Dear design office,

We build paint plant and sell it through booth integrators. They keep asking us for a floor-standing six-axis painting robot arm for car bumpers and similar plastic parts, and we want our own. We expect to sell 400 a year.

The arm must reach 2,640 mm from its vertical axis to the centre of the wrist and swing at least 100° to each side. The wrist carries 15 kg, with the centre of mass up to 150 mm in front of the tool face and 150 mm off its axis. The forearm carries another 25 kg of paint equipment. We need 110°/s on each of the three main axes, 400°/s on each wrist axis, and ±0.5 mm repeatability at the tool face.

The atomizer has to point up to 100° away from the forearm's line, in any direction, and turn a full turn either way without stopping to unwind. It takes one paint line, nine lines for air, solvent and waste, a cable and an optical fibre. These must not hang in the overspray at the wrist, and need 60 mm of clear room wherever the wrist bends them. We want at least 14 colours, and no more than 60 ml of paint thrown away at a change.

It works in solvent vapour: zone 1, gas group IIB, T4, to the EN 60079 series. The controller stands outside the booth and supplies 400 V.

Existing atomizer adapters must fit: a 116 h7 spigot, six M6 and a 5 mm pin on a 102 mm circle. The base bolts to a steel booth frame with M16 bolts from below, within 1.1 × 1.0 m. Base, arm and paint equipment together may weigh 850 kg.

Works cost should stay under €30,000 without controller and atomizer. We machine, grind, cut gears, weld, form sheet, paint and assemble ourselves. Outside we have foundries, forges, moulders, extruders, printing bureaus, heat treaters and electronics houses.

Integrators' fitters will service it, so motors must come out without taking the arm apart.

Regards,
Head of product, paint robots

## Design

**Twelve lines round a wrist**

The wrist decides most of this arm, so I start there. An in-line wrist with one pitch joint would kink the whole hose bundle at a single point when the atomizer points 100° away. I choose three roll axes set at 60° to each other. Two 60° bends give up to 120°, and each bend is gentle enough for a straight-through bore. I make that bore 70 mm.

The bore then sets the wrist's diameter from the inside out. The J6 sleeve is 70 by 90 mm. It runs in bearings of 90 × 106, inside a J5 sleeve that runs in bearings of 110 × 126, inside a J4 hub on a bearing of 150 × 166. The housing ring round it all is 190 mm. Thin crossed-roller bearings, 8 mm wide, keep this from growing further.

Rolling joints twist hoses. With ranges of ±720°, ±720° and ±410°, the flange can wind up by 1,850°, about five turns, in roughly 1.1 m of hose. Limiting the summed angle would bring back the unwinding stops that the customer wants to lose. So I put a bought rotary union with a slip ring in the tail of the J6 sleeve. That sleeve turns exactly as the flange does, so the lines from union to atomizer are only bent. The price is an extra bought unit with seals that wear.

Motors at the wrist would put three units of about 3 kg each at full reach, in a place that would then need explosion protection. I keep them in the elbow and run three parallel 20 mm tube shafts down the forearm. Each ends in a 17-tooth pinion on a 70-tooth gear, behind a 12:1 planetary head: 12 × 70/17 = 49.4:1. From 1.9 N m motors at 80% efficiency, J4 has 75 N m. The 15 kg load at its worst offset stands 387 mm from J4, 300 mm from J5 and 150 mm from J6, which makes 57, 44 and 22 N m. J5 and J6 are rated at 72 and 68 N m.

**No spark in the vapour**

Seven flameproof motors would be heavy, and would use up much of the €30,000. I use ordinary 400 V servomotors in sealed rooms that are flushed with air and kept at overpressure. The cost target decides this. Air and harness share one way: pedestal, hollow J1, turret, lower arm, hollow J3, elbow. Exhaust valves with flow switches stand at the dead ends, in the turret's barrel and the elbow. A pressure switch in the elbow, the last room, proves the whole chain. The forearm isn't purged, so the slip ring is ordered in its own flameproof chamber.

**The three big axes**

With the arm stretched out level, my mass estimates give about 280 kg m about J2, or 2,700 N m. A 23.9 N m motor through a 162:1 cycloidal reducer gives 23.9 × 162 × 0.8 = 3,100 N m, with 6,000 N m at peak. J3 needs about 850 N m and has 1,100.

J1 and J3 get hollow reducers with the motor beside the axis, so the harness passes through the middle. Both use the same 32-tooth motor pinion, with centre gears of 76 and 52 teeth. J2 could be done likewise, but a motor on the axis needs no gear pair. The harness goes round that reducer in a steel duct of 46 mm bore instead. This costs one more lip seal and a bush where the duct enters the turning arm.

Play ahead of the reducers hardly matters. At J1, 0.3 mm at a 95 mm radius, divided by 59, is 0.14 mm at full reach. In the wrist there is no reducer after the gears, so I hold each mesh to 0.12 mm. At J4 that is 0.12/70 × 182 mm = 0.3 mm of total play at the flange centre.

Turret, lower arm, elbow and forearm are aluminium A356, because each is carried by the drives below it. The pedestal doesn't move and is cast iron. The forearm's tube is 172 mm wide and 111 mm deep at its slimmest, with a 6 mm wall. It sags about 0.5 mm under wrist and payload, so stiffness governs and not strength.

**Paint lost at a change**

Colour valves at the foot would add about 3 m of 4 mm bore, or 38 ml. I put them on the forearm: 16 colour valves and four for flushing, with a metering pump on the elbow. From valves to atomizer there are 2.26 m of 4 mm hose and 269 mm of 6 mm gallery, together 36 ml. The supply tubes come up outside in two 66 mm conduits, which leaves the purged rooms free of paint.

**Making 400 a year**

At this number, dies for housings this size don't pay. The housings are cored sand castings, machined only on seats and joint faces, so each seat has stock and each core a mouth to support it. Flat covers are laser-cut and need no tooling. Spur gears are hobbed, bevel gears are milled, and both are induction-hardened. The three wrist drives and the pump use the same type of motor and gearhead. Motors, reducers, bearings, seals, valves, pump and union are bought.

**Building and servicing it**

The order runs upward: plate, pedestal, J1 reducer, turret, J2 drive, arm, J3 reducer, elbow, forearm. The wrist shafts go in from the front and are clamped through a hand hole. The union gets its lines on the bench, and the wrist is built round them. The harness is drawn in once all this stands, in one piece without plugs at the joints. The wrist motors draw back off their gearheads and tilt out through a cover in the elbow's belly, with the forearm in place. Without its motor, J2 or J3 would let the arm drop on the fitter, so that axis is first laid on its own stop, where it can fall no further. For J2 the arm lies back, over free floor to which J1 has turned it. For J3 the forearm hangs down in front of the upright arm. The controller halts short of the stops, so the last degrees are let down by opening the brake in short pulses, with nobody under the arm. With a dead J3 motor the forearm comes all the way down like this. With a dead J2 motor the arm may stand forward and would fall that way, so a hoist carries it back on to its stop, by a sling at the elbow, while the brake is held open. The stops are meant to bear the drives' peak torques of 6,000 and 2,400 N m, which is 2.2 and 2.8 times the 2,700 and 850 N m above. Weight and drive can push the same way, so pins, screws and seats must be checked for 8,700 and 3,250 N m before release. Even with the forearm reaching forward over the turret, about 2,700 − 2 × 850 = 1,000 N m keep the arm on the J2 stop.

**Check against the brief**

- Reach: met, 140 + 1,100 + 1,400 = 2,640 mm. Swing: met, ±120°.
- Payload: to be tested. The rated torques cover the static load, but J4 keeps only 18 N m for the wrist's own overhang and the friction of its seals, and both must be worked out first. Gear life is open too.
- 25 kg on the forearm: met by estimate, as part of the J2 and J3 loads.
- Speed: to be tested. At 110°/s the main motors turn at 2,600 to 3,000 rpm, above their 2,000 rpm rating point. At 400°/s a wrist motor turns at 3,300 rpm, above its 3,000. All are ordered for that, the main motors for 3,000 rpm and the wrist motors for 4,200. The J5 motor has to turn with the sum of J4 and J5, the J6 motor with the sum of all three axes, and 4,200 rpm allows 510°/s, so the controller holds back combined moves that are faster. I have to ask the customer whether 400°/s is needed on several wrist axes at once; that would take other motors and ratios.
- Repeatability: to be tested, once the play of the gearheads and of the J5 and J6 gears is added to J4's 0.3 mm.
- Pointing and turning: met, 120° and ±410°. Lines inside the wrist: met. Clear room in the bends: met, 70 mm.
- Colours: met, 16. Paint loss: to be tested; 36 ml plus the insides of regulator, pump and union, which may hold 24 ml at most. Their makers must state them.
- Zone 1: to be tested and certified.
- Tool face: met, 116 h7, six M6 and a 5 mm pin on 102 mm. M16 fixing: met, threads through the 25 mm floor plate. Base: met, 960 × 840 mm.
- Mass: met by estimate, 540 + 158 + 32 = 730 kg, to be weighed.
- Motors out without dismantling the arm: to be tried on the first arm, with J2 or J3 laid on its stop; the belly cover is there for the wrist motors.
- Cost: not costed, so the €30,000 is open until castings and bought parts are quoted and our own hours added. Purged standard motors, shared drives, sand castings and laser-cut covers serve it.

There are weak spots. The conduits bend on about 70 mm at the ends of travel, hardly more than their own diameter, and are wearing parts. This stays open: their length or clamps must change until the bend keeps to the maker's limit. The J1 stop block is meant to bend in a runaway, and is then renewed. Whether it takes up the energy at full speed and reach is still to be calculated.

The J2 and J3 stops are meant for the drives' peak torque, but can't bear a run at full speed, which I don't accept, because it can crush someone. So both motors have safety-rated encoders, and I specify a controller with safety-rated limits on position and speed that halt both axes short of their stops. How early it has to brake is to be measured at full load and speed before release.

design.py (build123d, millimetres) builds the pieces and their assembly, and ends with product, the parts list, where each made piece names the folder of its shop programs. Its other words: bodies: what moves as one, the first standing still; joins: how the copies of a body hold; joints: a tree, each at 0 in the pose drawn; couples: gears, screws, belts and cables; order: each copy with the way it comes from, and how far; show: about six seconds of the product at work; stands: false if it is held, hung or bolted down; mounted: what a wall, door or bench holds; yearly: how many are made in a year; spec: the ratings, loads, sizes and flows of such a product; drives: what moves each axis; tools: tool points with their payload; harnesses: wires and cables with their ends, holds and runs, cut to length; tolerances: datums, sizes and fits that matter, by piece. Part 1 of 6:

FILE: design.py
"""Six-axis explosion-proof painting robot with a hollow three-roll wrist, floor version, reach 2,640 mm."""
import math
from functools import cache
from typing import NamedTuple

from build123d import *


# ---- Axes and pose
SHOULDER_X, SHOULDER_Z = 140, 900
ARM_L, FOREARM_L = 1100, 1400
WRIST_TILT, WRIST_STEP, FLANGE_AT = 60, 100, 110
RANGES = {"J1": (-120, 120), "J2": (-80, 130), "J3": (-65, 90), "J4": (-720, 720), "J5": (-720, 720), "J6": (-410, 410)}
WRIST_BORE = 70
SLEEVE_TEETH = 70
Q3, Q4 = 4, -46
Q5, Q6 = (teeth * 360 / SLEEVE_TEETH for teeth in (10, 13))  # with their teeth in line, the sleeves slide into mesh
JOINT_Y = 160  # the face of the lower arm that carries both reducers
PLATE_X, PLATE_W, PLATE_T = (-555, 405), 840, 25

# ---- Outside of the pedestal and turret; z = 0 is the underside of the feet
DRUM_D, DRUM_Z, DRUM_EDGE = 464, (318, 466), 18
PEDESTAL_REAR, PEDESTAL_TOP, CROWN_D = -345, 490, 450
LEG_FRONT, LEG_IN, ARCH_R, TUNNEL_R, FLARE_R = 70, 200, 130, 50, 75
FOOT_T, FOOT_RELIEF = 35, (-250, -27, 8)
FOOT = [(-412, 200), (-412, 275), (-380, 320), (122, 320), (200, 258), (200, 215), (165, 200)]
NECK_D, NECK_BOLT_D = 394, 440
NECK_SHOULDER, NECK_BOLT_Z, NECK_TOP = (552, 574), 556, 598
DISC_D, DISC_Z = 404, (604, 655)
COLUMN_REAR, COLUMN_W, MOTOR_BULGE, MOTOR_BULGE_D = -215, 240, (-133, -68), 130
WINDOW_X, CHIMNEY_D, WINDOW_WAIST = (-50, 88), 114, 112  # the window runs through between the round of the cable chimney and the front post
POST_ROWS, POST_CORNER = [(648, 198, 123), (675, 193, 120), (715, 194, 120), (745, 202, 123), (772, 220, 128)], 56  # height, radius about J1, half width
BOX_X, BOX_Y, BOX_BOTTOM = (-288, -172), (-130, 120), 612
DECK_X, DECK_W, DECK_Z = (-292, -26), 290, (738, 756)
BARREL_D, BARREL_Y, BARREL_FLAT = 304, (-312, 157), 119
COLLAR_D, COLLAR_L = 322, 74
DECK_R, HOOD_TOP, HOOD_ARCH_R, HOOD_LIP = 36, 1040, 45, 16
HOOD_SLOPE, HOOD_EDGE = (946, 1018), 20  # the shoulders' height at the deck's rear and at its front
HOOD_DOME_X, HOOD_DOME = -152, [(134, 900), (97, 1036, 24)]

# ---- Outside of the lower arm: height above J2, rear, front, half thickness, corner
ARM_T, HUB_D, HEAD_D = 120, 336, 300
ARM_ROWS = [(60, -140, 140, 55, 20), (120, -117, 153, 55, 20), (170, -88, 158, 55, 20), (220, -80, 156, 55, 20), (380, -80, 138, 55, 20), (660, -93, 99, 55, 20), (880, -93, 93, 55, 20),
            (960, -99, 99, 55, 20), (1040, -126, 126, 55, 20)]  # the box sweeps into hub and head
ARM_SECTIONS = 36
ARM_LUG = [(120, -22), (202, -18), (210, 25), (182, 84), (120, 108)]

# ---- Outside of the elbow and forearm; the origin is on J3, x along J4
ELBOW_Y, ELBOW_EDGE = (-130, 138), 20
ELBOW_REAR, ELBOW_FRONT, PUMP_FACE = -196, 175, 140
ELBOW = [(-196, -204, 32), (175, -204, 40), (175, 20, 24), (136, 20, 0), (136, 152, 24), (-50, 146, 90), (-95, 121, 0), (-165, 98, 70), (-196, 58, 50)]
ROOT_W, ROOT_Z, ROOT_R = 250, (-194, 26), 40
FORE_ROWS = [(190, -190, -8, 118, 38), (260, -172, -10, 106, 38), (375, -132, -9, 91, 38), (490, -117, -6, 86, 40), (720, -113, -1, 86, 40), (940, -113, 3, 86, 40),
             (1060, -124, 5, 86, 40), (1196, -126, 5, 86, 40)]  # along, bottom, top, half width, corner
FORE_END, FORE_CREASE, CHIN_Z, CHIN_R = 1256, 1192, -122, 60
CONE = [(1126, 52), (1132, 58), (1160, 63), (1250, 96), (FORE_END, 96)]

# ---- Outside of the wrist and tool
WRIST_D, BODY1_REAR, J5_SEAM, J5_NUT_D, J5_NUT_END = 190, 83, 44, 184, 68
BODY2_D, J6_SEAM, J6_NUT_D, J6_NUT_END = 164, 62, 136, 86
ADAPTER_D, ADAPTER_Z = 160, (92, 250)
ATOMIZER_NECK_D, ATOMIZER_BEND, ATOMIZER_ANGLE = 108, 545, 60
ATOMIZER_HEAD = [(53, 0), (53, 40, 40), (59, 65, 60), (59, 120, 70), (36, 170)]


# ======== Words in which the further sizes are given
def polar(r, angle, about=(0, 0)):
    return about[0] + r * math.cos(math.radians(angle)), about[1] + r * math.sin(math.radians(angle))


def level(z):
    return Plane.XY.offset(z)


def side(y):
    """The plane at y with sketch axes x and z; it looks toward -y."""
    return Plane.XZ.offset(-y)


def across(x):
    """The plane at x with sketch axes y and z; it looks toward +x."""
    return Plane.YZ.offset(x)


def oblong(u, v, r=0):
    """The corners of a rectangle between the limits u and v."""
    return [(u[0], v[0], r), (u[1], v[0], r), (u[1], v[1], r), (u[0], v[1], r)]


def both(size):
    return -size / 2, size / 2


def circle_of(d, count, first=0):
    return [polar(d / 2, first + 360 * k / count) for k in range(count)]


def grid(us, vs):
    return [(u, v) for u in us for v in vs]


def tube(bore, d, z0, z1):
    return [(bore / 2, z0), (d / 2, z0), (d / 2, z1), (bore / 2, z1)]


def steps(z, *rows):
    """A stepped profile from z through rows (diameter, to z)."""
    out = []
    for d, end in rows:
        out, z = [*out, (d / 2, z), (d / 2, end)], end
    return out


class Holes(NamedTuple):
    """Like holes in one face. They run against the plane's normal, or with it if way is 1."""
    plane: Plane
    at: list
    size: float  # the screw's or pin's diameter
    depth: float
    kind: str = "clear"  # clear, counterbore, countersink, tap, tap through, ream, drill, flat
    way: int = -1
    seat: float = 0  # depth of the counterbore
    pitch: float = 0  # if not coarse
    spot: float = 0  # diameter of the counterbore, if not the usual one
    point: float = 0  # the drill's angle, likewise

    def places(self, down=0):
        turn = Rot(180 if self.way > 0 else 0, 0, 0)
        return [self.plane.location * Pos(*p) * turn * Pos(0, 0, -down) for p in self.at]


def radial(r, angle, z, size, depth, kind, frame=Location(), **more):
    """One hole that runs from the radius r toward the frame's z axis."""
    return Holes(Plane(frame * Plane((*polar(r, angle), z), x_dir=(0, 0, 1), z_dir=(*polar(1, angle), 0)).location), [(0, 0)], size, depth, kind, point=118, **more)


def zero_mark(r, angle, z, frame=Location()):
    """One of a joint's two gauge holes: a forked pin enters both at the joint's zero, where the encoder's count is set."""
    return radial(r, angle, z, *ZERO_PIN, "ream", frame)


def side_port(r, angle, z):
    """M10 x 1, for a plug, a pipe or a fitting."""
    return radial(r, angle, z, 10, FLUSH_PLUG_L + 2, "tap", pitch=1)


def grease_way(r, angle, z, d, to):
    """A port and the drilling that leads on from it to the radius to."""
    return side_port(r, angle, z), radial(r, angle, z, d, math.ceil(r - to) + 1, "drill")


def pipe_hole(r, angle, z, to, frame=Location()):
    """Where a grease pipe and its bush pass a wall."""
    return radial(r, angle, z, PIPE_HOLE_D, math.ceil(r - to) + 1, "drill", frame)


def wear_sleeve(bore, d, z0, z1, lead):
    """A lip seal's hardened and ground land; the lip mounts it over a cone of 20 degrees at z0."""
    return [(bore / 2, z0), (d / 2 - lead * math.tan(math.radians(20)), z0), (d / 2, z0 + lead), (d / 2, z1), (bore / 2, z1)]


class Cover(NamedTuple):
    """A screwed cover: its outline (corners, or a diameter), screws, thickness and the width of its sealing rim."""
    shape: object
    at: list
    screw: int
    t: float
    rim: float
    kind: str = "countersink"

    def holes(self):
        return Holes(level(self.t), self.at, self.screw, self.t, self.kind)

    def taps(self, plane, depth=0):
        return Holes(plane, self.at, self.screw, depth or 2 * self.screw + 2, "tap")


class Motor(NamedTuple):
    """An AC servomotor with brake and absolute encoder; its flange is z = 0 and its shaft points to +z."""
    square: float
    length: float
    flange: float
    pilot: float
    pcd: float
    screw: int
    shaft: tuple  # diameter, shoulder, end
    sockets: tuple  # power and encoder, behind the flange
    grams: int

    def corners(self, about=(0, 0), turn=0):
        return [polar(self.pcd / 2, 45 + turn + 90 * k, about) for k in range(4)]

    def holes(self):
        return Holes(level(-self.flange), self.corners(), self.screw, self.flange, way=1)


class Reducer(NamedTuple):
    """A cycloidal reducer with its own main bearings; the carrier's face is z = 0 and the body lies below."""
    case_d: float
    case_z: tuple
    flange_d: float
    flange_z: tuple
    case_bolts: list
    case_screw: int
    carrier_d: float
    length: float
    carrier_bolts: list
    input_d: float
    bore: float
    orings: tuple  # their bores, from the outside in
    ratio: int
    grams: tuple  # case, carrier, input
    port_angle: float  # of the grease port in the flange's rim

    def port(self):
        return side_port(self.flange_d / 2, self.port_angle, sum(self.flange_z) / 2)


class Bevel(NamedTuple):
    """A straight bevel ring that meshes with its twin across a 60 degree bend; the apex is the origin."""
    teeth: int
    face: float

    @property
    def reach(self):
        return self.teeth * BEVEL_MODULE / 2 / math.sin(math.radians(BEVEL_CONE))

    def point(self, reach, height):
        """(r, z) at that distance from the apex and height above the pitch cone."""
        s, c = math.sin(math.radians(BEVEL_CONE)), math.cos(math.radians(BEVEL_CONE))
        return reach * s + height * c, reach * c - height * s

    def crown(self):
        """The blank's corners from under the toe, over the tips, to the heel."""
        toe = self.reach - self.face
        return [self.point(toe, -4), self.point(toe, BEVEL_TIP * toe / self.reach), self.point(self.reach, BEVEL_TIP)]


class Arc(NamedTuple):
    """A piece of a flat ring, with its middle on +x."""
    radii: tuple
    span: float
    t: float
    back: float = 0  # how far its ends stand behind the span

    def at(self, *angles):
        return [polar(sum(self.radii) / 2, a) for a in angles]

    def ends(self, r, z):
        """The end faces, looking outward from the point at r and z."""
        return [Plane(Rot(0, 0, hand * self.span / 2) * Pos(r, -hand * self.back, z) * Rot(-90 * hand, 0, 0)) for hand in (-1, 1)]


class Folded(NamedTuple):
    """A bent strip: the corners of its middle line in x and y, and its width along z."""
    path: list
    t: float
    r: float
    width: float


# ---- Shop standards
PITCH = {3: 0.5, 4: 0.7, 5: 0.8, 6: 1, 8: 1.25, 10: 1.5, 12: 1.75, 16: 2}
CLEAR = {3: 3.4, 4: 4.5, 5: 5.5, 6: 6.6, 8: 9, 10: 11, 12: 13.5, 16: 18}
SPOT = {3: 6, 4: 7.5, 5: 9.5, 6: 11, 8: 15, 10: 18, 12: 20, 16: 34}
KEYS = {14: (5, 9.3), 24: (8, 15.3), 35: (10, 20.8)}  # DIN 6885: width, and the keyway's top from the axis
SINK, DRILL_POINT, TAP_RUN, REAM_STOCK, LEAD_IN, SLIP = 2.24, 140, 3, (0.2, 0.5), 0.5, 0.04
PRESSURE_ANGLE, BACKLASH = 20, 0.15  # off each gear's teeth, ahead of a reducer
WRIST_BACKLASH, BEVEL_BACKLASH = 0.06, 0.06  # likewise in the wrist: 0.12 a mesh, which bears 0.16 of centre error and of run-out from hardening
CLAMP_GAP, END_FLOAT = 0.2, 0.05  # left open so that screws clamp a bearing's ring; left to a pair of bearings so that they don't fight
ZERO_PIN, FLUSH_PLUG_L = (4, 5), 8
GREASE_PIPE, PIPE_HOLE_D, PIPE_BUSH_Z = (13, 30), 18, (15, 24)  # every grease port opens outside the purged rooms
PILOT_PLAY, MILLED_PLAY, PIN_GRIP = 0.2, 0.3, 0.02  # a bought pilot in a milled bore; milled in milled; a pin's hole under its size
GASKET_T, GASKET_SHEET, FOAM_T, FOAM_SHEET = 1.5, 2, 4, 6  # squeezed and free
TIE_BAR_D, TIE_HORN = 14, (9, 56)
LIMITER_D, LIMITER_HEAD = 8.9, (13, 1.5)  # steel sleeves take the screws' load through acetal

# ---- Motors, reducers and their gears
J1_MOTOR = Motor(130, 205, 12, 110, 145, 8, (24, 18, 42), (125, 170), 11000)
J2_MOTOR = Motor(176, 235, 18, 114.3, 200, 12, (35, 15, 70), (70, 115), 21000)
J3_MOTOR = J1_MOTOR._replace(length=177, sockets=(100, 140), grams=8400)
WRIST_MOTOR = Motor(60, 127, 7, 50, 70, 5, (14, 5, 28), (60, 92), 1900)
SOCKET_H = 10
J1_REDUCER = Reducer(310, (-108, -25), 368, (-85, -55), circle_of(340, 16), 12, 260, 110, [polar(114, a + b) for a in (0, 120, 240) for b in (-33, -11, 11, 33)], 120, 92, (204,), 59, (25000, 27000, 4000), 56.25)
J2_REDUCER = Reducer(255, (-120, -15), 295, (-65, -42), circle_of(276, 16), 10, 210, 105, circle_of(160, 18), 55, 35, (190, 100), 162, (15000, 16000, 1200), 262.5)
J3_REDUCER = Reducer(210, (-76, -12), 250, (-52, -32), circle_of(230, 12), 8, 190, 78, [polar(83, a + b) for a in (0, 120, 240) for b in (-22, 0, 22)], 96, 68, (144,), 89, (5500, 12000, 1700), 165)
CARRIER_SCREW, ORING_CORD, ORING_GROOVE = 12, 2, (2.7, 1.5)
CARRIER_WASHER = (13, 20, 0, 2)  # the O-rings of J1 and J3 lie inside the bolt circles, so the bolts stand dry
SPUR_MODULE, PINION_TEETH, J1_TEETH, J3_TEETH = 2.5, 32, 76, 52
J1_OFFSET, J3_OFFSET = (SPUR_MODULE * (PINION_TEETH + teeth) / 2 for teeth in (J1_TEETH, J3_TEETH))
GEAR_Z, GEAR_ROOM, PINION_ROOM, MOTOR_SEAT, PILOT_DEEP = (12, 34), 40, (92, 7), 65, 5  # above the carrier's face
J1_GEAR_ROOM_D, J3_GEAR_ROOM_D = 200, 140
J1_SLEEVE, J3_SLEEVE = (72, 80, 152, 62), (44, 52, 124, 50)  # bore, outside, flange, top
SLEEVE_RING_Z = GEAR_ROOM + 4.35
J1_FACE, J2_FACE, J3_FACE, J2_MOTOR_Y, J3_TURN = 600, JOINT_Y + PILOT_DEEP, 153, 10, 40
MOTOR_PILOT_DEEP, PINION_Z = 7, (18, 30, 54)  # the pinion's hub and teeth, from the motor's flange
MOTOR_PINION = [*steps(PINION_Z[0], (44, PINION_Z[1]), (SPUR_MODULE * (PINION_TEETH + 2), PINION_Z[2])), *steps(PINION_Z[2], (34, 43), (J1_MOTOR.shaft[0], PINION_Z[0]))]
END_WASHER, J2_INPUT_END = (8.4, 30, 43, 46), 134
J2_FLANGE_T = J2_FACE + J2_REDUCER.case_z[0] - J2_MOTOR_Y
J2_FLANGE = [*steps(0, (250, J2_FLANGE_T), (140 - SLIP, J2_FLANGE_T + 4)), *steps(J2_FLANGE_T + 4, (J2_MOTOR.pilot, 0))]
J2_FLANGE_HOLES = Holes(level(0), circle_of(228, 8, 22.5), 8, J2_FLANGE_T, "counterbore", 1, 9)
J2_FLANGE_TAPS = Holes(level(0), J2_MOTOR.corners(), J2_MOTOR.screw, 24, "tap", 1)
J2_INLET_AT, J2_INLET_Z = 56.25, 16
J2_INLET = grease_way(J2_FLANGE[0][0], J2_INLET_AT + 180, J2_INLET_Z, 8, J2_MOTOR.pilot / 2)
CLAMP_RING = (134, 186, 5)  # it spreads the load of J2's carrier bolts over the aluminium
CLAMP_RING_HOLES = Holes(level(CLAMP_RING[2]), J2_REDUCER.carrier_bolts, CARRIER_SCREW, CLAMP_RING[2])

# ---- Stops of J2 and J3, a little past the ranges; they bear the drives' peak torque, and the controller's limits stop a faster move
BUFFER_D, BUFFER_L, BUFFER_PLUG = 18, 20, (5, 9.9, -12, 3)  # a plug takes a knock at teaching speed, then steel meets steel
J2_OVERRUN, J3_OVERRUN, J2_STOP_BOLTS, STOP_PIN = 3, 1.5, range(11, 15), (12, 35, 18)  # the pin's diameter, length and depth
J2_DOG, J3_DOG = Arc((129, 147), 56, 25), Arc((124, 148), 66, 20, BUFFER_L)
J2_STOP = J2_DOG._replace(span=360 - J2_DOG.span - 2 * J2_OVERRUN - RANGES["J2"][1] + RANGES["J2"][0])
J2_STOP_ANGLES = [360 * k / len(J2_REDUCER.case_bolts) for k in J2_STOP_BOLTS]
J2_STOP_AT = sum(J2_STOP_ANGLES) / len(J2_STOP_ANGLES)
J2_DOG_AT, J3_DOG_AT = 180 - J2_STOP_AT + sum(RANGES["J2"]) / 2, J3_TURN + sum(RANGES["J3"]) / 2
EAR_AT = (RANGES["J3"][1] - RANGES["J3"][0] + J3_DOG.span) / 2 + J3_OVERRUN
J2_STOP_HOLES = Holes(level(J2_STOP.t), J2_STOP.at(*(a - J2_STOP_AT for a in J2_STOP_ANGLES)), J2_REDUCER.case_screw, J2_STOP.t)
J2_DOG_HOLES = Holes(level(J2_DOG.t), J2_DOG.at(-12, 12), 6, J2_DOG.t, "counterbore", seat=6)
J2_DOG_PINS = Holes(level(0), J2_DOG.at(-18, -6, 6, 18), STOP_PIN[0] + PIN_GRIP, STOP_PIN[2], "ream", 1)
J2_DOG_PLUGS = [Holes(plane, [(0, 0)], 10, -BUFFER_PLUG[2], "drill", point=118) for plane in J2_DOG.ends(138, 17)]
J3_DOG_HOLES = Holes(level(J3_DOG.t), J3_DOG.at(-11, 0, 11), 10, J3_DOG.t, "counterbore", seat=10)
J3_DOG_TAPS = [Holes(plane, [(0, 0)], 8, 10, "tap") for plane in J3_DOG.ends(135, J3_DOG.t / 2)]


def centre_gear_profile(reducer, teeth):
    tip = SPUR_MODULE * (teeth + 2)
    return [*steps(-4, (reducer.bore - SLIP, 0), (reducer.input_d - 2, GEAR_Z[0]), (tip, GEAR_Z[1])), *steps(GEAR_Z[1], (reducer.bore - 5, -4))]


def centre_gear_holes(reducer):
    return Holes(level(GEAR_Z[1]), circle_of((reducer.input_d + reducer.bore) / 2, 6), 6, GEAR_Z[1], "counterbore", seat=9)


def sleeve_profile(reducer, sleeve):
    bore, d, flange, top = sleeve
    foot, (low, high) = -reducer.length - 6, (SLEEVE_RING_Z + v for v in both(ORING_GROOVE[0]))
    return [*steps(foot, (flange, -reducer.length), (d - SLIP, low), (d - 2 * ORING_GROOVE[1], high), (d - SLIP, top)),
            (bore / 2 + 2, top), (bore / 2, top - 4), (bore / 2, foot + 4), (bore / 2 + 4, foot)]


def sleeve_holes(reducer, sleeve):
    return Holes(level(-reducer.length - 6), circle_of(sleeve[2] - 14, 4, 45), 5, 6, way=1)


def case_holes(reducer, way=-1):
    return Holes(level(reducer.flange_z[way < 0]), reducer.case_bolts, reducer.case_screw, reducer.flange_z[1] - reducer.flange_z[0], way=way)


def carrier_holes(reducer):
    return Holes(level(-reducer.length), reducer.carrier_bolts, CARRIER_SCREW, reducer.length, way=1)


# ---- Covers
ROUND_COVER = Cover(292, circle_of(275, 8, 22.5), 6, 8, 18, "clear")  # under the drum and on both hubs
CONNECTOR_COVER = Cover(oblong(both(180), both(116), 8), grid((-81, 0, 81), (-49, 49)), 6, 6, 18, "clear")
AIR_COVER = Cover(oblong(both(214), both(266), 4), grid((-96, 96), (-122, 122)), 5, 5, 20)
PORT_COVER = Cover(oblong(both(50), both(94), 4), grid((-17, 17), (-38, 38)), 5, 3, 14, "clear")
BATTERY_COVER = Cover(oblong(both(114), both(120), 6), grid((-49, 49), (-46, 46)), 5, 5, 16, "clear")
SHOULDER_COVER = Cover("barrel", [*(polar(140, a) for a in (-130, -90, -45, 0, 45, 90, 130)), *grid([12 - BARREL_FLAT], (-39, 39))], 5, 6, 22)
SIDE_COVER = Cover([(-172, -162, 20), (30, -162, 20), (30, 48, 30), (-12, 88, 30), (-130, 88, 30), (-172, 48, 30)],
                   [*grid((-160, 18), (-144, -52, 34)), *grid((-116, -26), [76]), (-71, -150)], 5, 5, 22)
REAR_COVER = Cover(oblong(both(200), both(190), 24), grid((-90, 90), (-70, 0, 70)), 5, 8, 21, "clear")
BELLY_COVER = Cover(oblong(both(194), both(218), 20), [*grid((-89, 89), (-82, 0, 82)), *grid((-36, 36), (-101, 101))], 5, 5, 16)  # the wrist motors drop out here
HAND_COVER = Cover(oblong(both(112), both(128), 20), grid((-49, 49), (-40, 40)), 5, 3, 14, "clear")  # over the wrist shafts' couplings
REAR_DOME, DOME_NOTCH, HEAD_DOME = (196, 172, 28), 18, [(128, 8), (95, 48), (0, 48)]
DOME_WALL = 6
POWER_SOCKET, SIGNAL_SOCKET = ((0, 18), (112, 35), (140, 43)), ((-8, -22), (24,), (36, 36))  # place, cut-out and flange of a size 24B bulkhead housing and an M23 socket
SOCKET_TAPS = Holes(level(CONNECTOR_COVER.t), [(u + du, v + dv) for (u, v), span in ((POWER_SOCKET[0], (130, 32)), (SIGNAL_SOCKET[0], (26, 26))) for du, dv in grid(*map(both, span))],
                    4, CONNECTOR_COVER.t, "tap through")
PURGE_SOCKET_TAP = Holes(level(CONNECTOR_COVER.t), [(-50, -22)], 16, CONNECTOR_COVER.t, "tap through", pitch=1.5)
EARTH_TAPS, EARTH_COLLAR = Holes(level(CONNECTOR_COVER.t), [(54, -29), (30, -22)], 6, CONNECTOR_COVER.t, "tap through"), 8

# ---- Floor plate and pedestal
PLATE_EARTH_TAP = Holes(level(PLATE_T), [(-250, 68)], 6, 10, "tap")
FOOT_BOLTS = [(x, hand * y) for hand in (-1, 1) for x, y in ((-360, 292), (-264, 292), (0, 292), (96, 292), (170, 245))]
ANCHORS = [(x, hand * y) for hand in (-1, 1) for x, y in ((265, 245), (196, 298), (-385, 235), (-310, 250))]  # the booth frame's bolts come from below
PLATE_TAPS = Holes(level(PLATE_T), FOOT_BOLTS + ANCHORS, 16, PLATE_T, "tap through")
FOOT_HOLES = Holes(level(FOOT_T), FOOT_BOLTS, 16, FOOT_T, "counterbore", seat=1)
PEDESTAL_WALL, NECK_PILOT = 14, 324
AIR_PAD, AIR_PAD_Y, AIR_FLOOR_Y = ((-342, -56), (48, 330)), -236, -156
AIR_AT = Plane((-175, AIR_PAD_Y, 189), x_dir=(1, 0, 0), z_dir=(0, -1, 0))
PORTS_AT = [AIR_AT.shift_origin((-312, AIR_PAD_Y, z)) for z in (161, 265)]
AIR_FLOOR = AIR_AT.offset(AIR_PAD_Y - AIR_FLOOR_Y)
REAR_PAD_X, REAR_PAD = PEDESTAL_REAR - 4, oblong((-208, 213), (328, 448), 8)
CONNECTOR_AT = Plane((REAR_PAD_X, 122, 388), x_dir=(0, -1, 0), z_dir=(-1, 0, 0))
BOTTOM_AT = Plane((0, 0, DRUM_Z[0] - 4), x_dir=(1, 0, 0), z_dir=(0, 0, -1))
NAME_PAD, PEDESTAL_BAR = ((-300, -204), (359, 383)), (-200, 90)
LEG_RECESS = ((-12, 56), (46, 92), 4)
CROWN_BLEND_D, CROWN_BLEND = 424, ((-70, 465), (-40, 469), (-22, 477), (-11, 489))  # the middle and height of each section
NECK_BOLTS = circle_of(418, 16)
REGULATORS, PURGE_VALVE_V, AIR_INLET_V, PILOT_INLET = grid((-36, 36), [-22]), 50, -86, (45, 98)  # on the pocket's floor
AIR_UNIT_SCREWS = [*grid((-62, -10, 10, 62), [REGULATORS[0][1]]), *grid((-62, 62), [PURGE_VALVE_V])]
AIR_PORT_H, PURGE_WAY_D = 22, 24
PURGE_WAY_AT = (AIR_AT.origin.X, AIR_FLOOR_Y - AIR_PORT_H)
GAUGE_PORT_AT = Plane((*polar(DRUM_D / 2 + 3, -50), 440), z_dir=(*polar(1, -50), 0))
BASE_BRACKET = ((-425, 30), (378, 474), 8)
BASE_BRACKET_BOLTS = grid((-30, 10), (398, 432))
CONDUIT_D, GRIP_D, CLAMP_MOUTH, CLAMP_SCREWS, CLAMP = 66, 70, 1.5, 86, (104, 40, 25)  # the half clamp's length, height and width
CLAMP_HOLES = Holes(side(CLAMP[1]), grid(both(CLAMP_SCREWS), [0]), 8, CLAMP[1], "counterbore", 1, 8.5, spot=LIMITER_HEAD[0] + 0.5)
BASE_CLAMPS, BASE_CLAMP_Z = (-205, -98), 425
PEDESTAL_HOLES = dict(
    feet=FOOT_HOLES, dowels=Holes(level(FOOT_T), grid((-220, -50), (-292, 292)), 8, FOOT_T + 5, "drill"),
    neck=Holes(level(PEDESTAL_TOP), NECK_BOLTS, 12, 22, "tap"),
    bottom=ROUND_COVER.taps(BOTTOM_AT, 12),
    air=AIR_COVER.taps(AIR_AT),
    low_port=PORT_COVER.taps(PORTS_AT[0]), high_port=PORT_COVER.taps(PORTS_AT[1]),
    ports=Holes(AIR_AT, [tuple(AIR_AT.to_local_coords(port.origin))[:2] for port in PORTS_AT], 20, 40, "flat"),
    air_unit=Holes(AIR_FLOOR, AIR_UNIT_SCREWS, 5, 9, "tap"),
    inlet=Holes(AIR_FLOOR, [(0, AIR_INLET_V)], 16, 16, "tap through", pitch=1.5),
    pilot=Holes(AIR_FLOOR, [PILOT_INLET], 10, 16, "tap through", pitch=1),
    gauge=Holes(GAUGE_PORT_AT, [(0, 0)], 10, PEDESTAL_WALL + 4, "tap through", pitch=1),
    leg=Holes(side(-DRUM_D / 2), grid((-34, 14), (100, 200)), 8, 16, "tap"),
    far_leg=Holes(side(LEG_IN), grid((-2, 46), [107]), 8, 12, "tap"),
    name=Holes(side(-DRUM_D / 2 - 3), grid((-278, -226), [371]), 5, 8, "tap"),
    connector=CONNECTOR_COVER.taps(CONNECTOR_AT, 11),
    bracket=Holes(across(REAR_PAD_X), BASE_BRACKET_BOLTS, 8, 14, "tap", 1))
BASE_BRACKET_HOLES = (Holes(level(0), BASE_BRACKET_BOLTS, 8, BASE_BRACKET[2], way=1), Holes(level(0), [(-350, 425)], 40, BASE_BRACKET[2], "flat", 1),
                      Holes(level(0), [(y + dy, BASE_CLAMP_Z) for y in BASE_CLAMPS for dy in both(CLAMP_SCREWS)], 6, BASE_BRACKET[2], "tap through", 1))
JIG = Folded([(3, 28), (3, 3), (74, 3)], 6, 6, 300)  # the lifting jig that lies under the drum
JIG_AT = (66, 160, -35)
JIG_HOLES = Holes(side(0), grid([60], (65, 120, 175, 230)), 12, JIG.t)

# ---- Neck ring and J1 stops
J1_SEAL = (340, 380, 578, 596)
NECK_SEAT = J1_FACE + J1_REDUCER.flange_z[0]
NECK_OUTSIDE = [(CROWN_D / 2, PEDESTAL_TOP), (NECK_BOLT_D / 2, NECK_SHOULDER[0], 24), (NECK_D / 2 + 0.5, NECK_SHOULDER[1], 14), (NECK_D / 2, NECK_TOP)]
NECK_BORES = ((J1_SEAL[1], J1_SEAL[2]), (J1_REDUCER.flange_d + 4, NECK_SEAT), (J1_REDUCER.case_d + PILOT_PLAY, PEDESTAL_TOP - 6))
NECK_HOLES = Holes(level(NECK_TOP), NECK_BOLTS, 12, NECK_TOP - PEDESTAL_TOP, "counterbore", seat=NECK_TOP - NECK_BOLT_Z)
NECK_TAPS = Holes(level(NECK_SEAT), J1_REDUCER.case_bolts, 12, NECK_SEAT - PEDESTAL_TOP, "tap through")
J1_MARK_AT = 78.75
NECK_MARK = zero_mark(NECK_D / 2 + 0.5, J1_MARK_AT, 586)
NECK_PIPE_HOLE = pipe_hole(CROWN_D / 2, J1_REDUCER.port_angle, J1_FACE + sum(J1_REDUCER.flange_z) / 2, NECK_BORES[1][0] / 2)
LUG_AT, LUG_R, LUG_W, LUG_Z = -33.75, (205, 232), 72, (578, 640)
# The buffer takes a knock at teaching speed; in a runaway at full speed and reach the bow behind the horn opens, and the block is renewed
STOP_FLAT, STOP_BLOCK, STOP_HORN, STOP_BUFFER_Z, STOP_ANGLE = 214, (66, (512, 604), 20), (-3, 557), 590, 135  # the horn's face and root
STOP_BOW, STOP_THROAT = (-86, 529, 30), (-62, 578, 10)  # the bow's back, underside and corner; the throat's end, top and corner
STOPS_AT = [Plane(Rot(0, 0, LUG_AT + hand * STOP_ANGLE) * across(STOP_FLAT).location) for hand in (-1, 1)]
STOP_HOLES = Holes(level(STOP_BLOCK[2]), grid((-20, 20), (523, 542)), 12, STOP_BLOCK[2])
STOP_TAP = Holes(across(STOP_HORN[0]), [(STOP_BUFFER_Z, STOP_BLOCK[2] / 2)], 8, 10, "tap")
NECK_STOP_TAPS = [Holes(plane, STOP_HOLES.at, 12, 31, "tap through") for plane in STOPS_AT]

# ---- Turret and hood
SHOULDER = (SHOULDER_X, SHOULDER_Z)
TURRET_WALL, TURRET_FLOOR, SKIRT_BORE, SKIRT_D = 12, 662, 318, 329.9
J1_LAND = wear_sleeve(330, J1_SEAL[0], J1_SEAL[2] - 9, DISC_Z[0] - 1, 8)  # bonded to the skirt with retaining compound
DISC_POCKET, DISC_POCKETS = ((138, 158), (585, 642)), ((-155, 55), (65, 155))  # radii and heights; from and to, with a rib for the grease way between
J1_INLET = grease_way(DISC_D / 2, 60, 622, 9, J1_GEAR_ROOM_D / 2)
COLLAR_BOSS = (36, 177)  # its diameter, and its top from J2
J2_SEAT_Y = J2_FACE + J2_REDUCER.flange_z[0]
J2_WEB_Y = 72
WEB_RELIEFS = (([(-14, 750, 8), (44, 750, 12), (-14, 826, 6)], 60), ([(-14, 1024, 10), (32, 1024, 6), (-14, 974, 6)], 46))  # pockets in the heavy corners beside the reducer, and their depth
WEB_RIB, WEB_RIB_T = [(76, 746), (76, 796), (40, 768, 60), (-10, 746)], 16  # it stands over the chimney's front wall and ties the reducer's web to it
J2_AXIS = Plane((SHOULDER_X, 0, SHOULDER_Z), x_dir=(1, 0, 0), z_dir=(0, 1, 0))
J2_BORES = ((J2_REDUCER.flange_d + 2, J2_SEAT_Y), (J2_REDUCER.case_d + PILOT_PLAY, J2_WEB_Y - 1))
DISC_LEDGES = ((-62, 110, (190, 220), (634, 650)), (-105, 35, (190, 208), (616, 646)))  # start, sweep, radii and heights of the guard and the tapped pad
SHOULDER_AT = side(BARREL_Y[0]).shift_origin((SHOULDER_X, BARREL_Y[0], SHOULDER_Z))
BATTERY_AT = side(BOX_Y[0]).shift_origin((sum(BOX_X) / 2, BOX_Y[0], 674))
HOOD_WALL, HOOD_SEAT, HOOD_FOOT, HOOD_SPACER = 8, 922, 14, (8.4, 12, 0, FOAM_T)
DECK_LAND, DECK_CORNER = 26, 3  # the hood's foam lies on milled lands of deck and wall
HOOD_DRAWS, HOOD_DRAW_X, HOOD_LUG = grid((-56, 56), [1006]), -212, 24  # two bolts draw the hood's lugs against pads on the wall
HOOD_SCOOP, HOOD_BEAD = ((-126, -76), 924, 40), (-168, (862, 878, 912), 4)  # the scoop's ends, floor and corner; the bead's start, heights and rise
HOOD_GROOVE, HOOD_WELL = 20, (18, 50)  # the pockets of the upright bolts and of the draw bolts
HOOD_BOLTS, HOOD_BOSSES = grid((-260, -155), (-131, 131)), grid((-262, -184), (786, 889))
BOARD, BOARD_T, BOARD_AT, STANDOFF_H = (60, 170), 1.6, (-241, -10, 630), 10
BOARD_HOLES = grid((-25, 25), (-80, 80))
PACK, PACK_H, PACK_FOOT = ((-25, -3), (-76, -18)), 20, ((-29, 29), (-84, -74))  # the potted backup battery lies on the board, under its two near screws
PACK_HOLES = Holes(level(2), BOARD_HOLES[::2], 3, 2)
SWITCH_L, FORK_BAR, DUCT_BAR, TURRET_BAR = 38, (-8, 920), (-20, 48, 775), (19, 722)
EXHAUST_AT, EXHAUST_STEM, FLOW_SWITCH_Z, FLOW_SOCKET = (SHOULDER_X, -282, 1056), 38, (-68, -28), (0, 19, -48)
# A rigid steel duct takes the harness and the purge air round the J2 reducer. The hub cover has a spigot in the arm, and a bush beside its lip seal centres the duct's end;
# the duct's foot floats 2.5 mm each way on its screws, which are tightened last
DUCT_TUBE, DUCT_SPAN, DUCT_ANGLE, DUCT_BEND, DUCT_Y = (46, 50), 275, 227.5, 85, (131, 279, 450)  # its end at the turret, its end in the hub, its crown
DUCT_AT, DUCT_PAD_Y, DUCT_FLANGE, DUCT_SEAL = polar(DUCT_SPAN, DUCT_ANGLE, SHOULDER), 130, (120, 72, 13), (55, 63, 3, 8)
DUCT_PAD = Plane((DUCT_AT[0], DUCT_PAD_Y, DUCT_AT[1]), x_dir=(1, 0, 0), z_dir=(0, 1, 0))
DUCT_FLANGE_HOLES, DUCT_WASHER = Holes(level(DUCT_FLANGE[2]), grid((-44, 44), [0]), 12, DUCT_FLANGE[2]), (8.4, 23, 0, 4)
DUCT_BUSH, DUCT_BUSH_SEAT = (55.12, 61.08, -4, DUCT_SEAL[2]), 61
DUCT_MOUTH_BORES = ((56, -3), (52, BOX_Y[1] - TURRET_WALL - DUCT_PAD_Y))
DUCT_MOUTH = [*steps(0, (55.8, -3), (51.8, -26)), (25, -26), (23, -24.5), (21.5, -21.5), (21, -18), (21, -4), (22.5, 0)]  # a bell mouth keeps the harness off the edges of turret and tube
DUCT_LAND = [(DUCT_TUBE[0] / 2, -4), (DUCT_TUBE[0] / 2 + 0.7, -9), (DUCT_TUBE[0] / 2 + 2.5, -12), *wear_sleeve(DUCT_TUBE[1] + MILLED_PLAY, DUCT_SEAL[0], -12, 18, 2.5)[1:],
             ((DUCT_TUBE[1] + MILLED_PLAY) / 2, 0), (DUCT_TUBE[0] / 2, 0)]  # its bell mouth covers the tube's edge
COLUMN_PLATE, COLUMN_PLATE_AT = Cover(oblong(both(24), both(50), 3), grid([0], (-15, 15)), 5, 4, 0, "clear"), side(-COLUMN_W / 2).shift_origin((-69, -COLUMN_W / 2, 686))
PAD_TAPS = [radial(DISC_LEDGES[1][2][1], angle, 633, 8, 12, "tap") for angle in (-97, -79)]
J2_MARK_AT = 30
TURRET_HOLES = dict(
    carrier=Holes(level(J1_FACE), J1_REDUCER.carrier_bolts, CARRIER_SCREW, 24, "tap", 1),
    motor=Holes(level(J1_FACE + MOTOR_SEAT), J1_MOTOR.corners((-J1_OFFSET, 0)), J1_MOTOR.screw, 15, "tap"),
    inlet=pipe_hole(BARREL_D / 2 + 1, J2_INLET_AT, J2_MOTOR_Y + J2_INLET_Z, BARREL_D / 2 - TURRET_WALL, J2_AXIS.location),
    outlet=pipe_hole(COLLAR_BOSS[1], J2_REDUCER.port_angle, J2_FACE + sum(J2_REDUCER.flange_z) / 2, J2_BORES[0][0] / 2, J2_AXIS.location),
    draw=Holes(across(DECK_X[1] - FOAM_T), HOOD_DRAWS, 8, 20, "tap", 1),
    case=Holes(side(J2_SEAT_Y), [(SHOULDER_X + u, SHOULDER_Z + v) for u, v in J2_REDUCER.case_bolts], J2_REDUCER.case_screw, 20, "tap", 1),
    shoulder=SHOULDER_COVER.taps(SHOULDER_AT), battery=BATTERY_COVER.taps(BATTERY_AT),
    hood=Holes(level(DECK_Z[1]), HOOD_BOLTS, 8, 18, "tap through"),
    board=Holes(level(BOARD_AT[2]), [(BOARD_AT[0] + u, BOARD_AT[1] + v) for u, v in BOARD_HOLES], 3, 8, "tap"),
    exhaust=Holes(level(EXHAUST_AT[2]), [EXHAUST_AT[:2]], 16, 18, "tap through", pitch=1.5),
    duct=Holes(side(DUCT_PAD_Y), [(DUCT_AT[0] + u, DUCT_AT[1]) for u, _ in DUCT_FLANGE_HOLES.at], 8, 15.5, "tap", 1),
    column=COLUMN_PLATE.taps(COLUMN_PLATE_AT, 7.5),
    j1=zero_mark(DISC_D / 2, J1_MARK_AT, 616), j2=zero_mark(COLLAR_D / 2, J2_MARK_AT, 145, J2_AXIS.location))
HOOD_HOLES = (Holes(level(HOOD_SEAT + 2), HOOD_BOLTS, 8, 24, "counterbore", seat=2), Holes(level(DECK_Z[1] + FOAM_T), HOOD_BOLTS, 8, HOOD_FOOT, way=1),
              Holes(side(-DECK_W / 2 - 6), HOOD_BOSSES, 6, 7, "tap"))
HOOD_DRAW_HOLES = (Holes(across(HOOD_DRAW_X), HOOD_DRAWS, 8, 18, "counterbore", 1, 1), Holes(across(DECK_X[1] - FOAM_T), HOOD_DRAWS, 8, HOOD_FOOT))

# ---- Lower arm; the origin is on J2
ARM_WALL, HEAD_NECK_WALL, HUB_WALL, HUB_SEAT_Y = 9, 12, 14, J3_FACE - J3_REDUCER.flange_z[1]
ARM_WALLS = [HUB_WALL] * 4 + [ARM_WALL] * 3 + [HEAD_NECK_WALL] * 2  # row by row: the wall swells where the box runs into hub and head
ARM_ROOM_ROWS = [(z, rear + wall, front - wall, half - wall, corner) for (z, rear, front, half, corner), wall in zip(ARM_ROWS, ARM_WALLS)]
HUBS_AT = [Plane((0, JOINT_Y + ARM_T, z), x_dir=(1, 0, 0), z_dir=(0, 1, 0)) for z in (0, ARM_L)]
DOGS_AT = [Plane(side(JOINT_Y).location * Pos(0, z) * Rot(0, 0, a)) for z, a in ((0, J2_DOG_AT), (ARM_L, J3_DOG_AT))]
ARM_PADS, ARM_PAD, ARM_PAD_Z = (-27, 56), (36, 80), 376
BRACKET_PAD_X, BRACKET_Z = -98, 638
TIE_POST = (8, 60)  # it stands in the head's window, where a hand reaches the harness's tie
HUB_WINDOW, HUB_RIM, HUB_SPIGOT = ROUND_COVER.shape - 2 * ROUND_COVER.rim, 20, 7
TIE_POST_Z = ARM_L - math.sqrt(HUB_WINDOW ** 2 - TIE_POST[0] ** 2) / 2  # its shoulder bears on the window's curve
HUB_COVER = [*steps(-HUB_SPIGOT, (HUB_WINDOW - PILOT_PLAY / 2, 0), (ROUND_COVER.shape, ROUND_COVER.t)),
             *steps(ROUND_COVER.t, DUCT_SEAL[1:3], (DUCT_BUSH_SEAT, DUCT_BUSH[2]), (DUCT_SEAL[0] + 2, -HUB_SPIGOT))]
J3_MARK_AT, HEAD_AXIS = -27.5, Pos(0, 0, ARM_L) * Plane.XZ.location
ARM_BRACKET = Folded([(BRACKET_PAD_X - 4, 256), (BRACKET_PAD_X - 4, 172), (-210.5, 172), (-210.5, -164)], 8, 15, 50)
ARM_CLAMPS, ARM_BRACKET_BOLTS = (-110, 20), (212, 240)
ARM_BRACKET_HOLES = (Holes(across(BRACKET_PAD_X - ARM_BRACKET.t), grid(ARM_BRACKET_BOLTS, [25]), 8, ARM_BRACKET.t, way=1),
                     Holes(across(ARM_BRACKET.path[-1][0] - ARM_BRACKET.t / 2), [(y + dy, 25) for y in ARM_CLAMPS for dy in both(CLAMP_SCREWS)], 6, ARM_BRACKET.t, "tap through", 1))
ARM_HOLES = dict(
    carrier=Holes(side(HUB_SEAT_Y), J2_REDUCER.carrier_bolts, CARRIER_SCREW, HUB_SEAT_Y - J2_FACE, way=1),
    case=Holes(side(HUB_SEAT_Y), [(u, ARM_L + v) for u, v in J3_REDUCER.case_bolts], J3_REDUCER.case_screw, 17, "tap", 1),
    hub=ROUND_COVER.taps(HUBS_AT[0], 12), head=ROUND_COVER.taps(HUBS_AT[1], 12),
    pins=Holes(DOGS_AT[0], J2_DOG_PINS.at, STOP_PIN[0] - PIN_GRIP, STOP_PIN[2], "ream", point=118),
    j2_dog=Holes(DOGS_AT[0], J2_DOG_HOLES.at, 6, 13, "tap"), j3_dog=Holes(DOGS_AT[1], J3_DOG_HOLES.at, 10, 18, "tap"),
    outlet=pipe_hole(HEAD_D / 2, J3_REDUCER.port_angle, sum(J3_REDUCER.flange_z) / 2 - J3_FACE, J3_REDUCER.flange_d / 2 + 6, HEAD_AXIS),
    earth=radial(HEAD_D / 2, 210, -252, 6, HUB_WALL + 7, "tap through", HEAD_AXIS),
    post=Holes(level(TIE_POST_Z), [(0, JOINT_Y + ARM_T - 10)], 6, 12, "tap"),
    lug=Holes(side(JOINT_Y + 8), grid((176, 194), [8]), 8, 14, "tap"),
    j2=zero_mark(HUB_D / 2 - 1, -J2_MARK_AT, -175, Plane.XZ.location), j3=zero_mark(HEAD_D / 2 - 1, J3_MARK_AT, -175, HEAD_AXIS),
    pads=Holes(side(JOINT_Y), grid(ARM_PADS, (ARM_PAD_Z - 20, ARM_PAD_Z + 20)), 12, 16, "tap"),
    bracket=Holes(across(BRACKET_PAD_X), grid(ARM_BRACKET_BOLTS, [BRACKET_Z]), 8, 14, "tap", 1))

# ---- Elbow
GEAR_CASE_D, GEAR_CASE_FLANGE_D, GEAR_CASE_BACK = 188, 224, 50
GEAR_CASE_FLANGE = J3_FACE - ELBOW_Y[1]
GEAR_CASE_AT = Plane(Pos(0, J3_FACE, 0) * Rot(90, 0, 0) * Rot(0, 0, J3_TURN))
GEAR_CASE_BOLTS = [*(polar(103, a) for a in (-90, -45, 0, 45, 90)), *(polar(103, a, (-J3_OFFSET, 0)) for a in (90, 135, 180, 225, 270))]
GEAR_CASE_HOLES = (Holes(level(-PILOT_DEEP), GEAR_CASE_BOLTS, 8, GEAR_CASE_FLANGE + PILOT_DEEP, "counterbore", 1, 9, spot=14),
                   Holes(level(0), J3_REDUCER.carrier_bolts, CARRIER_SCREW, 25, "tap", 1),
                   Holes(level(MOTOR_SEAT), J3_MOTOR.corners((-J3_OFFSET, 0), -J3_TURN), J3_MOTOR.screw, 15, "tap"),
                   *grease_way(GEAR_CASE_FLANGE_D / 2, 65, 7, 6, J3_GEAR_ROOM_D / 2), zero_mark(GEAR_CASE_FLANGE_D / 2, J3_MARK_AT - J3_TURN, 8))
ELBOW_ROOM = [(-184, -194, 22), (155, -194, 30), (155, 2, 8), (122, 2, 8), (122, 141, 14), (-50, 136, 80), (-92, 111, 0), (-158, 89, 50), (-184, 54, 40)]
ELBOW_ROOM_Y = (-112, 112)
SIDE_AT = side(ELBOW_Y[0] + SIDE_COVER.t + GASKET_T)
REAR_AT = Plane((ELBOW_REAR - 3, -8, -52), x_dir=(0, -1, 0), z_dir=(-1, 0, 0))
BELLY_AT, BELLY_RIM = Plane((35, 0, ELBOW[0][1] + BELLY_COVER.t + GASKET_T), x_dir=(1, 0, 0), z_dir=(0, 0, -1)), 10
MOTOR_WINDOW, MOTOR_PLATE, MOTOR_PLATE_T = oblong(both(192), (-122, -14), 12), oblong(both(220), (-135, 1), 16), 12
MOTOR_PLATE_SCREWS, MOTOR_PLATE_PINS = grid((-103, 103), (-30, -104)), grid((-103, 103), [-67])
ROOT_BOLTS, ROOT_T, ROOT_POCKET = [*grid((-84, -30, 30, 84), [13]), *grid((-100, 100), [-155])], 22, 24
PUMP_AT, PUMP_PLATE, PUMP_PLATE_T, PUMP_WINDOW = (-60, 90), 120, 10, ((-43, 46), (-43, 43))
PUMP_PLATE_SCREWS = grid((-51, 51), (-51, 51))
ELBOW_CLAMPS, ELBOW_CLAMP_X, ELBOW_CLAMP_Z = (-52, 84), 28, 163
CUFF_X, CUFF_BAND, CUFF_TIE, CUFF_TIES = 175, (72, 74, 82, 94), (75.7, 78.4, 0, 4.8), (60, 115)

ELBOW_CLAMP_PAD = oblong((ELBOW_CLAMP_X - 15, ELBOW_CLAMP_X + 15), (-105, 137), 4)
PUMP_AXIS = across(PUMP_FACE).shift_origin((PUMP_FACE, *PUMP_AT))
SIDE_GAP = 2
ELBOW_BAR = (46, 48)
ELBOW_HOLES = dict(
    side=SIDE_COVER.taps(SIDE_AT, 11), rear=REAR_COVER.taps(REAR_AT, 8), belly=BELLY_COVER.taps(BELLY_AT, 11),
    gear_case=Holes(GEAR_CASE_AT.offset(GEAR_CASE_FLANGE), GEAR_CASE_BOLTS, 8, 16, "tap", 1),
    exhaust=Holes(across(ELBOW[3][0]), [(80, 80)], 16, 18, "tap through", pitch=1.5),
    switch=Holes(across(ELBOW[3][0]), [(45, 112)], 10, 18, "tap through", pitch=1), bond=Holes(across(ELBOW[3][0]), [(80, 46)], 6, 8, "tap"),
    earth=Holes(side(ELBOW_Y[1]), [(-138, 28)], 6, ELBOW_Y[1] - ELBOW_ROOM_Y[1], "tap through", 1),
    gauge=Holes(side(ELBOW_Y[0]), [(52, 18)], 10, ELBOW_ROOM_Y[0] - ELBOW_Y[0], "tap through", pitch=1),
    root=Holes(across(ELBOW_FRONT), ROOT_BOLTS, 10, 20, "tap"),
    plate=Holes(across(ELBOW_FRONT), MOTOR_PLATE_SCREWS, 5, 12, "tap"), pins=Holes(across(ELBOW_FRONT), MOTOR_PLATE_PINS, 6 - PIN_GRIP, 10, "ream"),
    pump=Holes(across(PUMP_FACE), [(PUMP_AT[0] + u, PUMP_AT[1] + v) for u, v in PUMP_PLATE_SCREWS], 6, 12, "tap"),
    clamps=Holes(level(ELBOW_CLAMP_Z), [(ELBOW_CLAMP_X, y + dy) for y in ELBOW_CLAMPS for dy in both(CLAMP_SCREWS)], 6, 13, "tap"))
HORNS = {  # the harness is tied on the side to which each plane's x points
    "pedestal": Plane((*PEDESTAL_BAR, CONNECTOR_AT.origin.Z), (0, 1, 0), (1, 0, 0)), "turret": Plane((TURRET_BAR[0] - 3, 0, TURRET_BAR[1]), (-1, 0, 0), (0, 0, 1)),
    "duct": Plane(DUCT_BAR, (-1, 0, 0), (0, 0, 1)), "elbow": Plane((0, *ELBOW_BAR), (0, 0, -1), (0, -1, 0))}

# ---- Wrist drives and forearm
WRIST_MODULE, WRIST_PINION, GEARHEAD_RATIO = 2, 17, 12
SHAFT_R = WRIST_MODULE * (SLEEVE_TEETH + WRIST_PINION) / 2
SHAFT_ANGLES = {4: 135, 5: 180, 6: 225}  # about J4, from the top toward +y
SHAFTS = [polar(SHAFT_R, angle)[::-1] for angle in SHAFT_ANGLES.values()]
SLEEVE_GEARS = {4: (146, 158), 5: (160, 172), 6: (174, 186)}  # behind the wrist point
GEARHEAD_L, GEARHEAD_PILOT, GEARHEAD_SHAFT = 58, 40, (14, 5, 35)
GEARHEAD_WELL, PLATE_NOSE_R = (61, 30), 36  # the gearheads stand in wells, so that each motor can be drawn off its own in front of the J3 motor
PLATE_NOSE = GEARHEAD_WELL[1] + MOTOR_PLATE_T
GEARHEAD_TAPS = Holes(level(0), circle_of(52, 4, 45), 5, 10, "tap")
MOTOR_PLATE_HOLES = (Holes(level(MOTOR_PLATE_T), MOTOR_PLATE_SCREWS, 5, MOTOR_PLATE_T, "counterbore", seat=6),
                     Holes(level(PLATE_NOSE), [(y + u, z + v) for y, z in SHAFTS for u, v in GEARHEAD_TAPS.at], 5, MOTOR_PLATE_T, "counterbore", seat=4),
                     Holes(level(MOTOR_PLATE_T), MOTOR_PLATE_PINS, 6 + PIN_GRIP, MOTOR_PLATE_T, "ream"))
BULKHEAD = (1188, 1212)
# Each pinion is shrunk into its tube and pinned. A bellows coupling clamps the tube to its gearhead, and takes up the forearm's growth with heat
SHAFT_TUBE, PINION_SHANK, SHAFT_PIN = (13, 20), (14.04, -40), (4.08, -28)  # the shank's diameter and end, and the pin's diameter and place, from the bulkhead's front
BELLOWS_X, BELLOWS_D, BELLOWS_L, BELLOWS_HUB = ELBOW_FRONT + PLATE_NOSE + 2.5, 56, 70, 21
TUBE_END = -9
PINION_FLOAT = 0.2  # between its bearings in forearm and wrist plate
SHAFT_TUBE_L = math.ceil(BULKHEAD[1] + TUBE_END - BELLOWS_X - BELLOWS_L + BELLOWS_HUB)
TUBE_SEAT = Holes(level(SHAFT_TUBE_L), [(0, 0)], round(PINION_SHANK[0]), TUBE_END - PINION_SHANK[1] + 2, "ream", point=118)
PINION_PIN_HOLE, TUBE_PIN_HOLE = (radial(SHAFT_TUBE[1] / 2, 0, SHAFT_PIN[1] + z, round(SHAFT_PIN[0]), SHAFT_TUBE[1] + 2, "drill") for z in (0, SHAFT_TUBE_L - TUBE_END))
HAND_AT, HAND_RIM = Plane((310, 0, -5)), 16
CONE_SEAT = 1241
FORE_WALL, HOSE_WAY_D, GEAR_WAY_D, PINION_WAY_D = 6, 94, 148, 42
RAIL_X, RAIL_Z, RAIL_BOSSES = (484, 948), 12, grid((510, 834), (-24, 24))
SHELF, SHELF_Z, SHELF_T, SHELF_BOSSES = [(212, -118, 8), (344, -118, 8), (344, -44, 12), (428, -44, 8), (428, 0, 8), (212, 0, 8)], 2, 3, grid((240, 410), [-24])
GROMMET_AT, GROMMET_D, GROMMET_BORE, CONE_WALL = (0, 27), 36, 31, 8
UNDER_PAD = ((1088, 1140), (-34, -14), -130)
SWIVEL_ANCHOR = (28, 15)
CLIP_BOSS, EARTH_BOSS, HOSE_CLIP = (468, 58), (240, 50), (24, 28, 15, 30)  # the clip's bore, outside, width and reach from its screw
FOREARM_HOLES = dict(
    root=Holes(across(ELBOW_FRONT + ROOT_T), ROOT_BOLTS, 10, ROOT_T),
    shafts=Holes(across(BULKHEAD[1]), SHAFTS, 26, BULKHEAD[1] - BULKHEAD[0], "flat"),
    chin=Holes(across(FORE_END), [(hand * y, z) for hand in (-1, 1) for y, z in ((30, -106), (76, -86))], 6, 15, "tap"),
    cone=Holes(across(CONE_SEAT), [polar(88.5, a) for a in (15, 60, 120, 165)], 5, FORE_END - CONE_SEAT, way=1),
    rail=Holes(level(RAIL_Z), RAIL_BOSSES, 6, 12, "tap"), shelf=Holes(level(SHELF_Z), SHELF_BOSSES, 6, 12, "tap"),
    clip=Holes(level(RAIL_Z), [CLIP_BOSS], 6, 12, "tap"), earth=Holes(level(SHELF_Z), [EARTH_BOSS], 6, 8, "tap"),
    hand=HAND_COVER.taps(HAND_AT, 10.5), dowels=Holes(across(FORE_END), grid((-85, 85), [0]), 6 - PIN_GRIP, 10, "ream"),
    grease=Holes(side(92), [(1228, -20)], 10, 23, "tap through", 1, pitch=1),
    swivel=Holes(across(CONE[0][0]), [SWIVEL_ANCHOR], 5, CONE_WALL, way=1),
    grommet=Holes(across(CONE[0][0] + CONE_WALL), [GROMMET_AT], GROMMET_D, CONE_WALL + 1, "flat"))


def wrist_pinion_profile(axis):
    """z = 0 is the front of the bulkhead."""
    z0, z1 = (FOREARM_L - a - BULKHEAD[1] for a in SLEEVE_GEARS[axis][::-1])
    span, (journal, _, width) = FORE_END - BULKHEAD[1], BEARINGS["Journal"]
    return stud(PINION_SHANK[1], (PINION_SHANK[0], TUBE_END + CLAMP_GAP), (15, 0), (19, z0 - 0.5), (WRIST_MODULE * (WRIST_PINION + 2), z1 + 0.5), (13, span - PINION_FLOAT), (journal, span + width))


# ---- Inside of the wrist; z runs along each piece's axis from where it crosses the next
BODY_SLIM, BODY1_RIM = 8, 2.5
TO_J5 = Rot(0, 180 - WRIST_TILT, 0)
TO_J6 = Pos(0, 0, WRIST_STEP) * Rot(0, WRIST_TILT, 0)
BACK_ALONG_J5 = Pos(0, 0, WRIST_STEP) * Rot(180, 0, 0)
BEVEL_MODULE, BEVEL_CONE, BEVEL_TIP, BEVEL_RUN_OUT = 3, 90 - WRIST_TILT / 2, 2.5, 1.06
SMALL_BEVEL, LARGE_BEVEL = Bevel(34, 9), Bevel(48, 10)
SLEEVE_TIP = WRIST_MODULE * (SLEEVE_TEETH + 2)
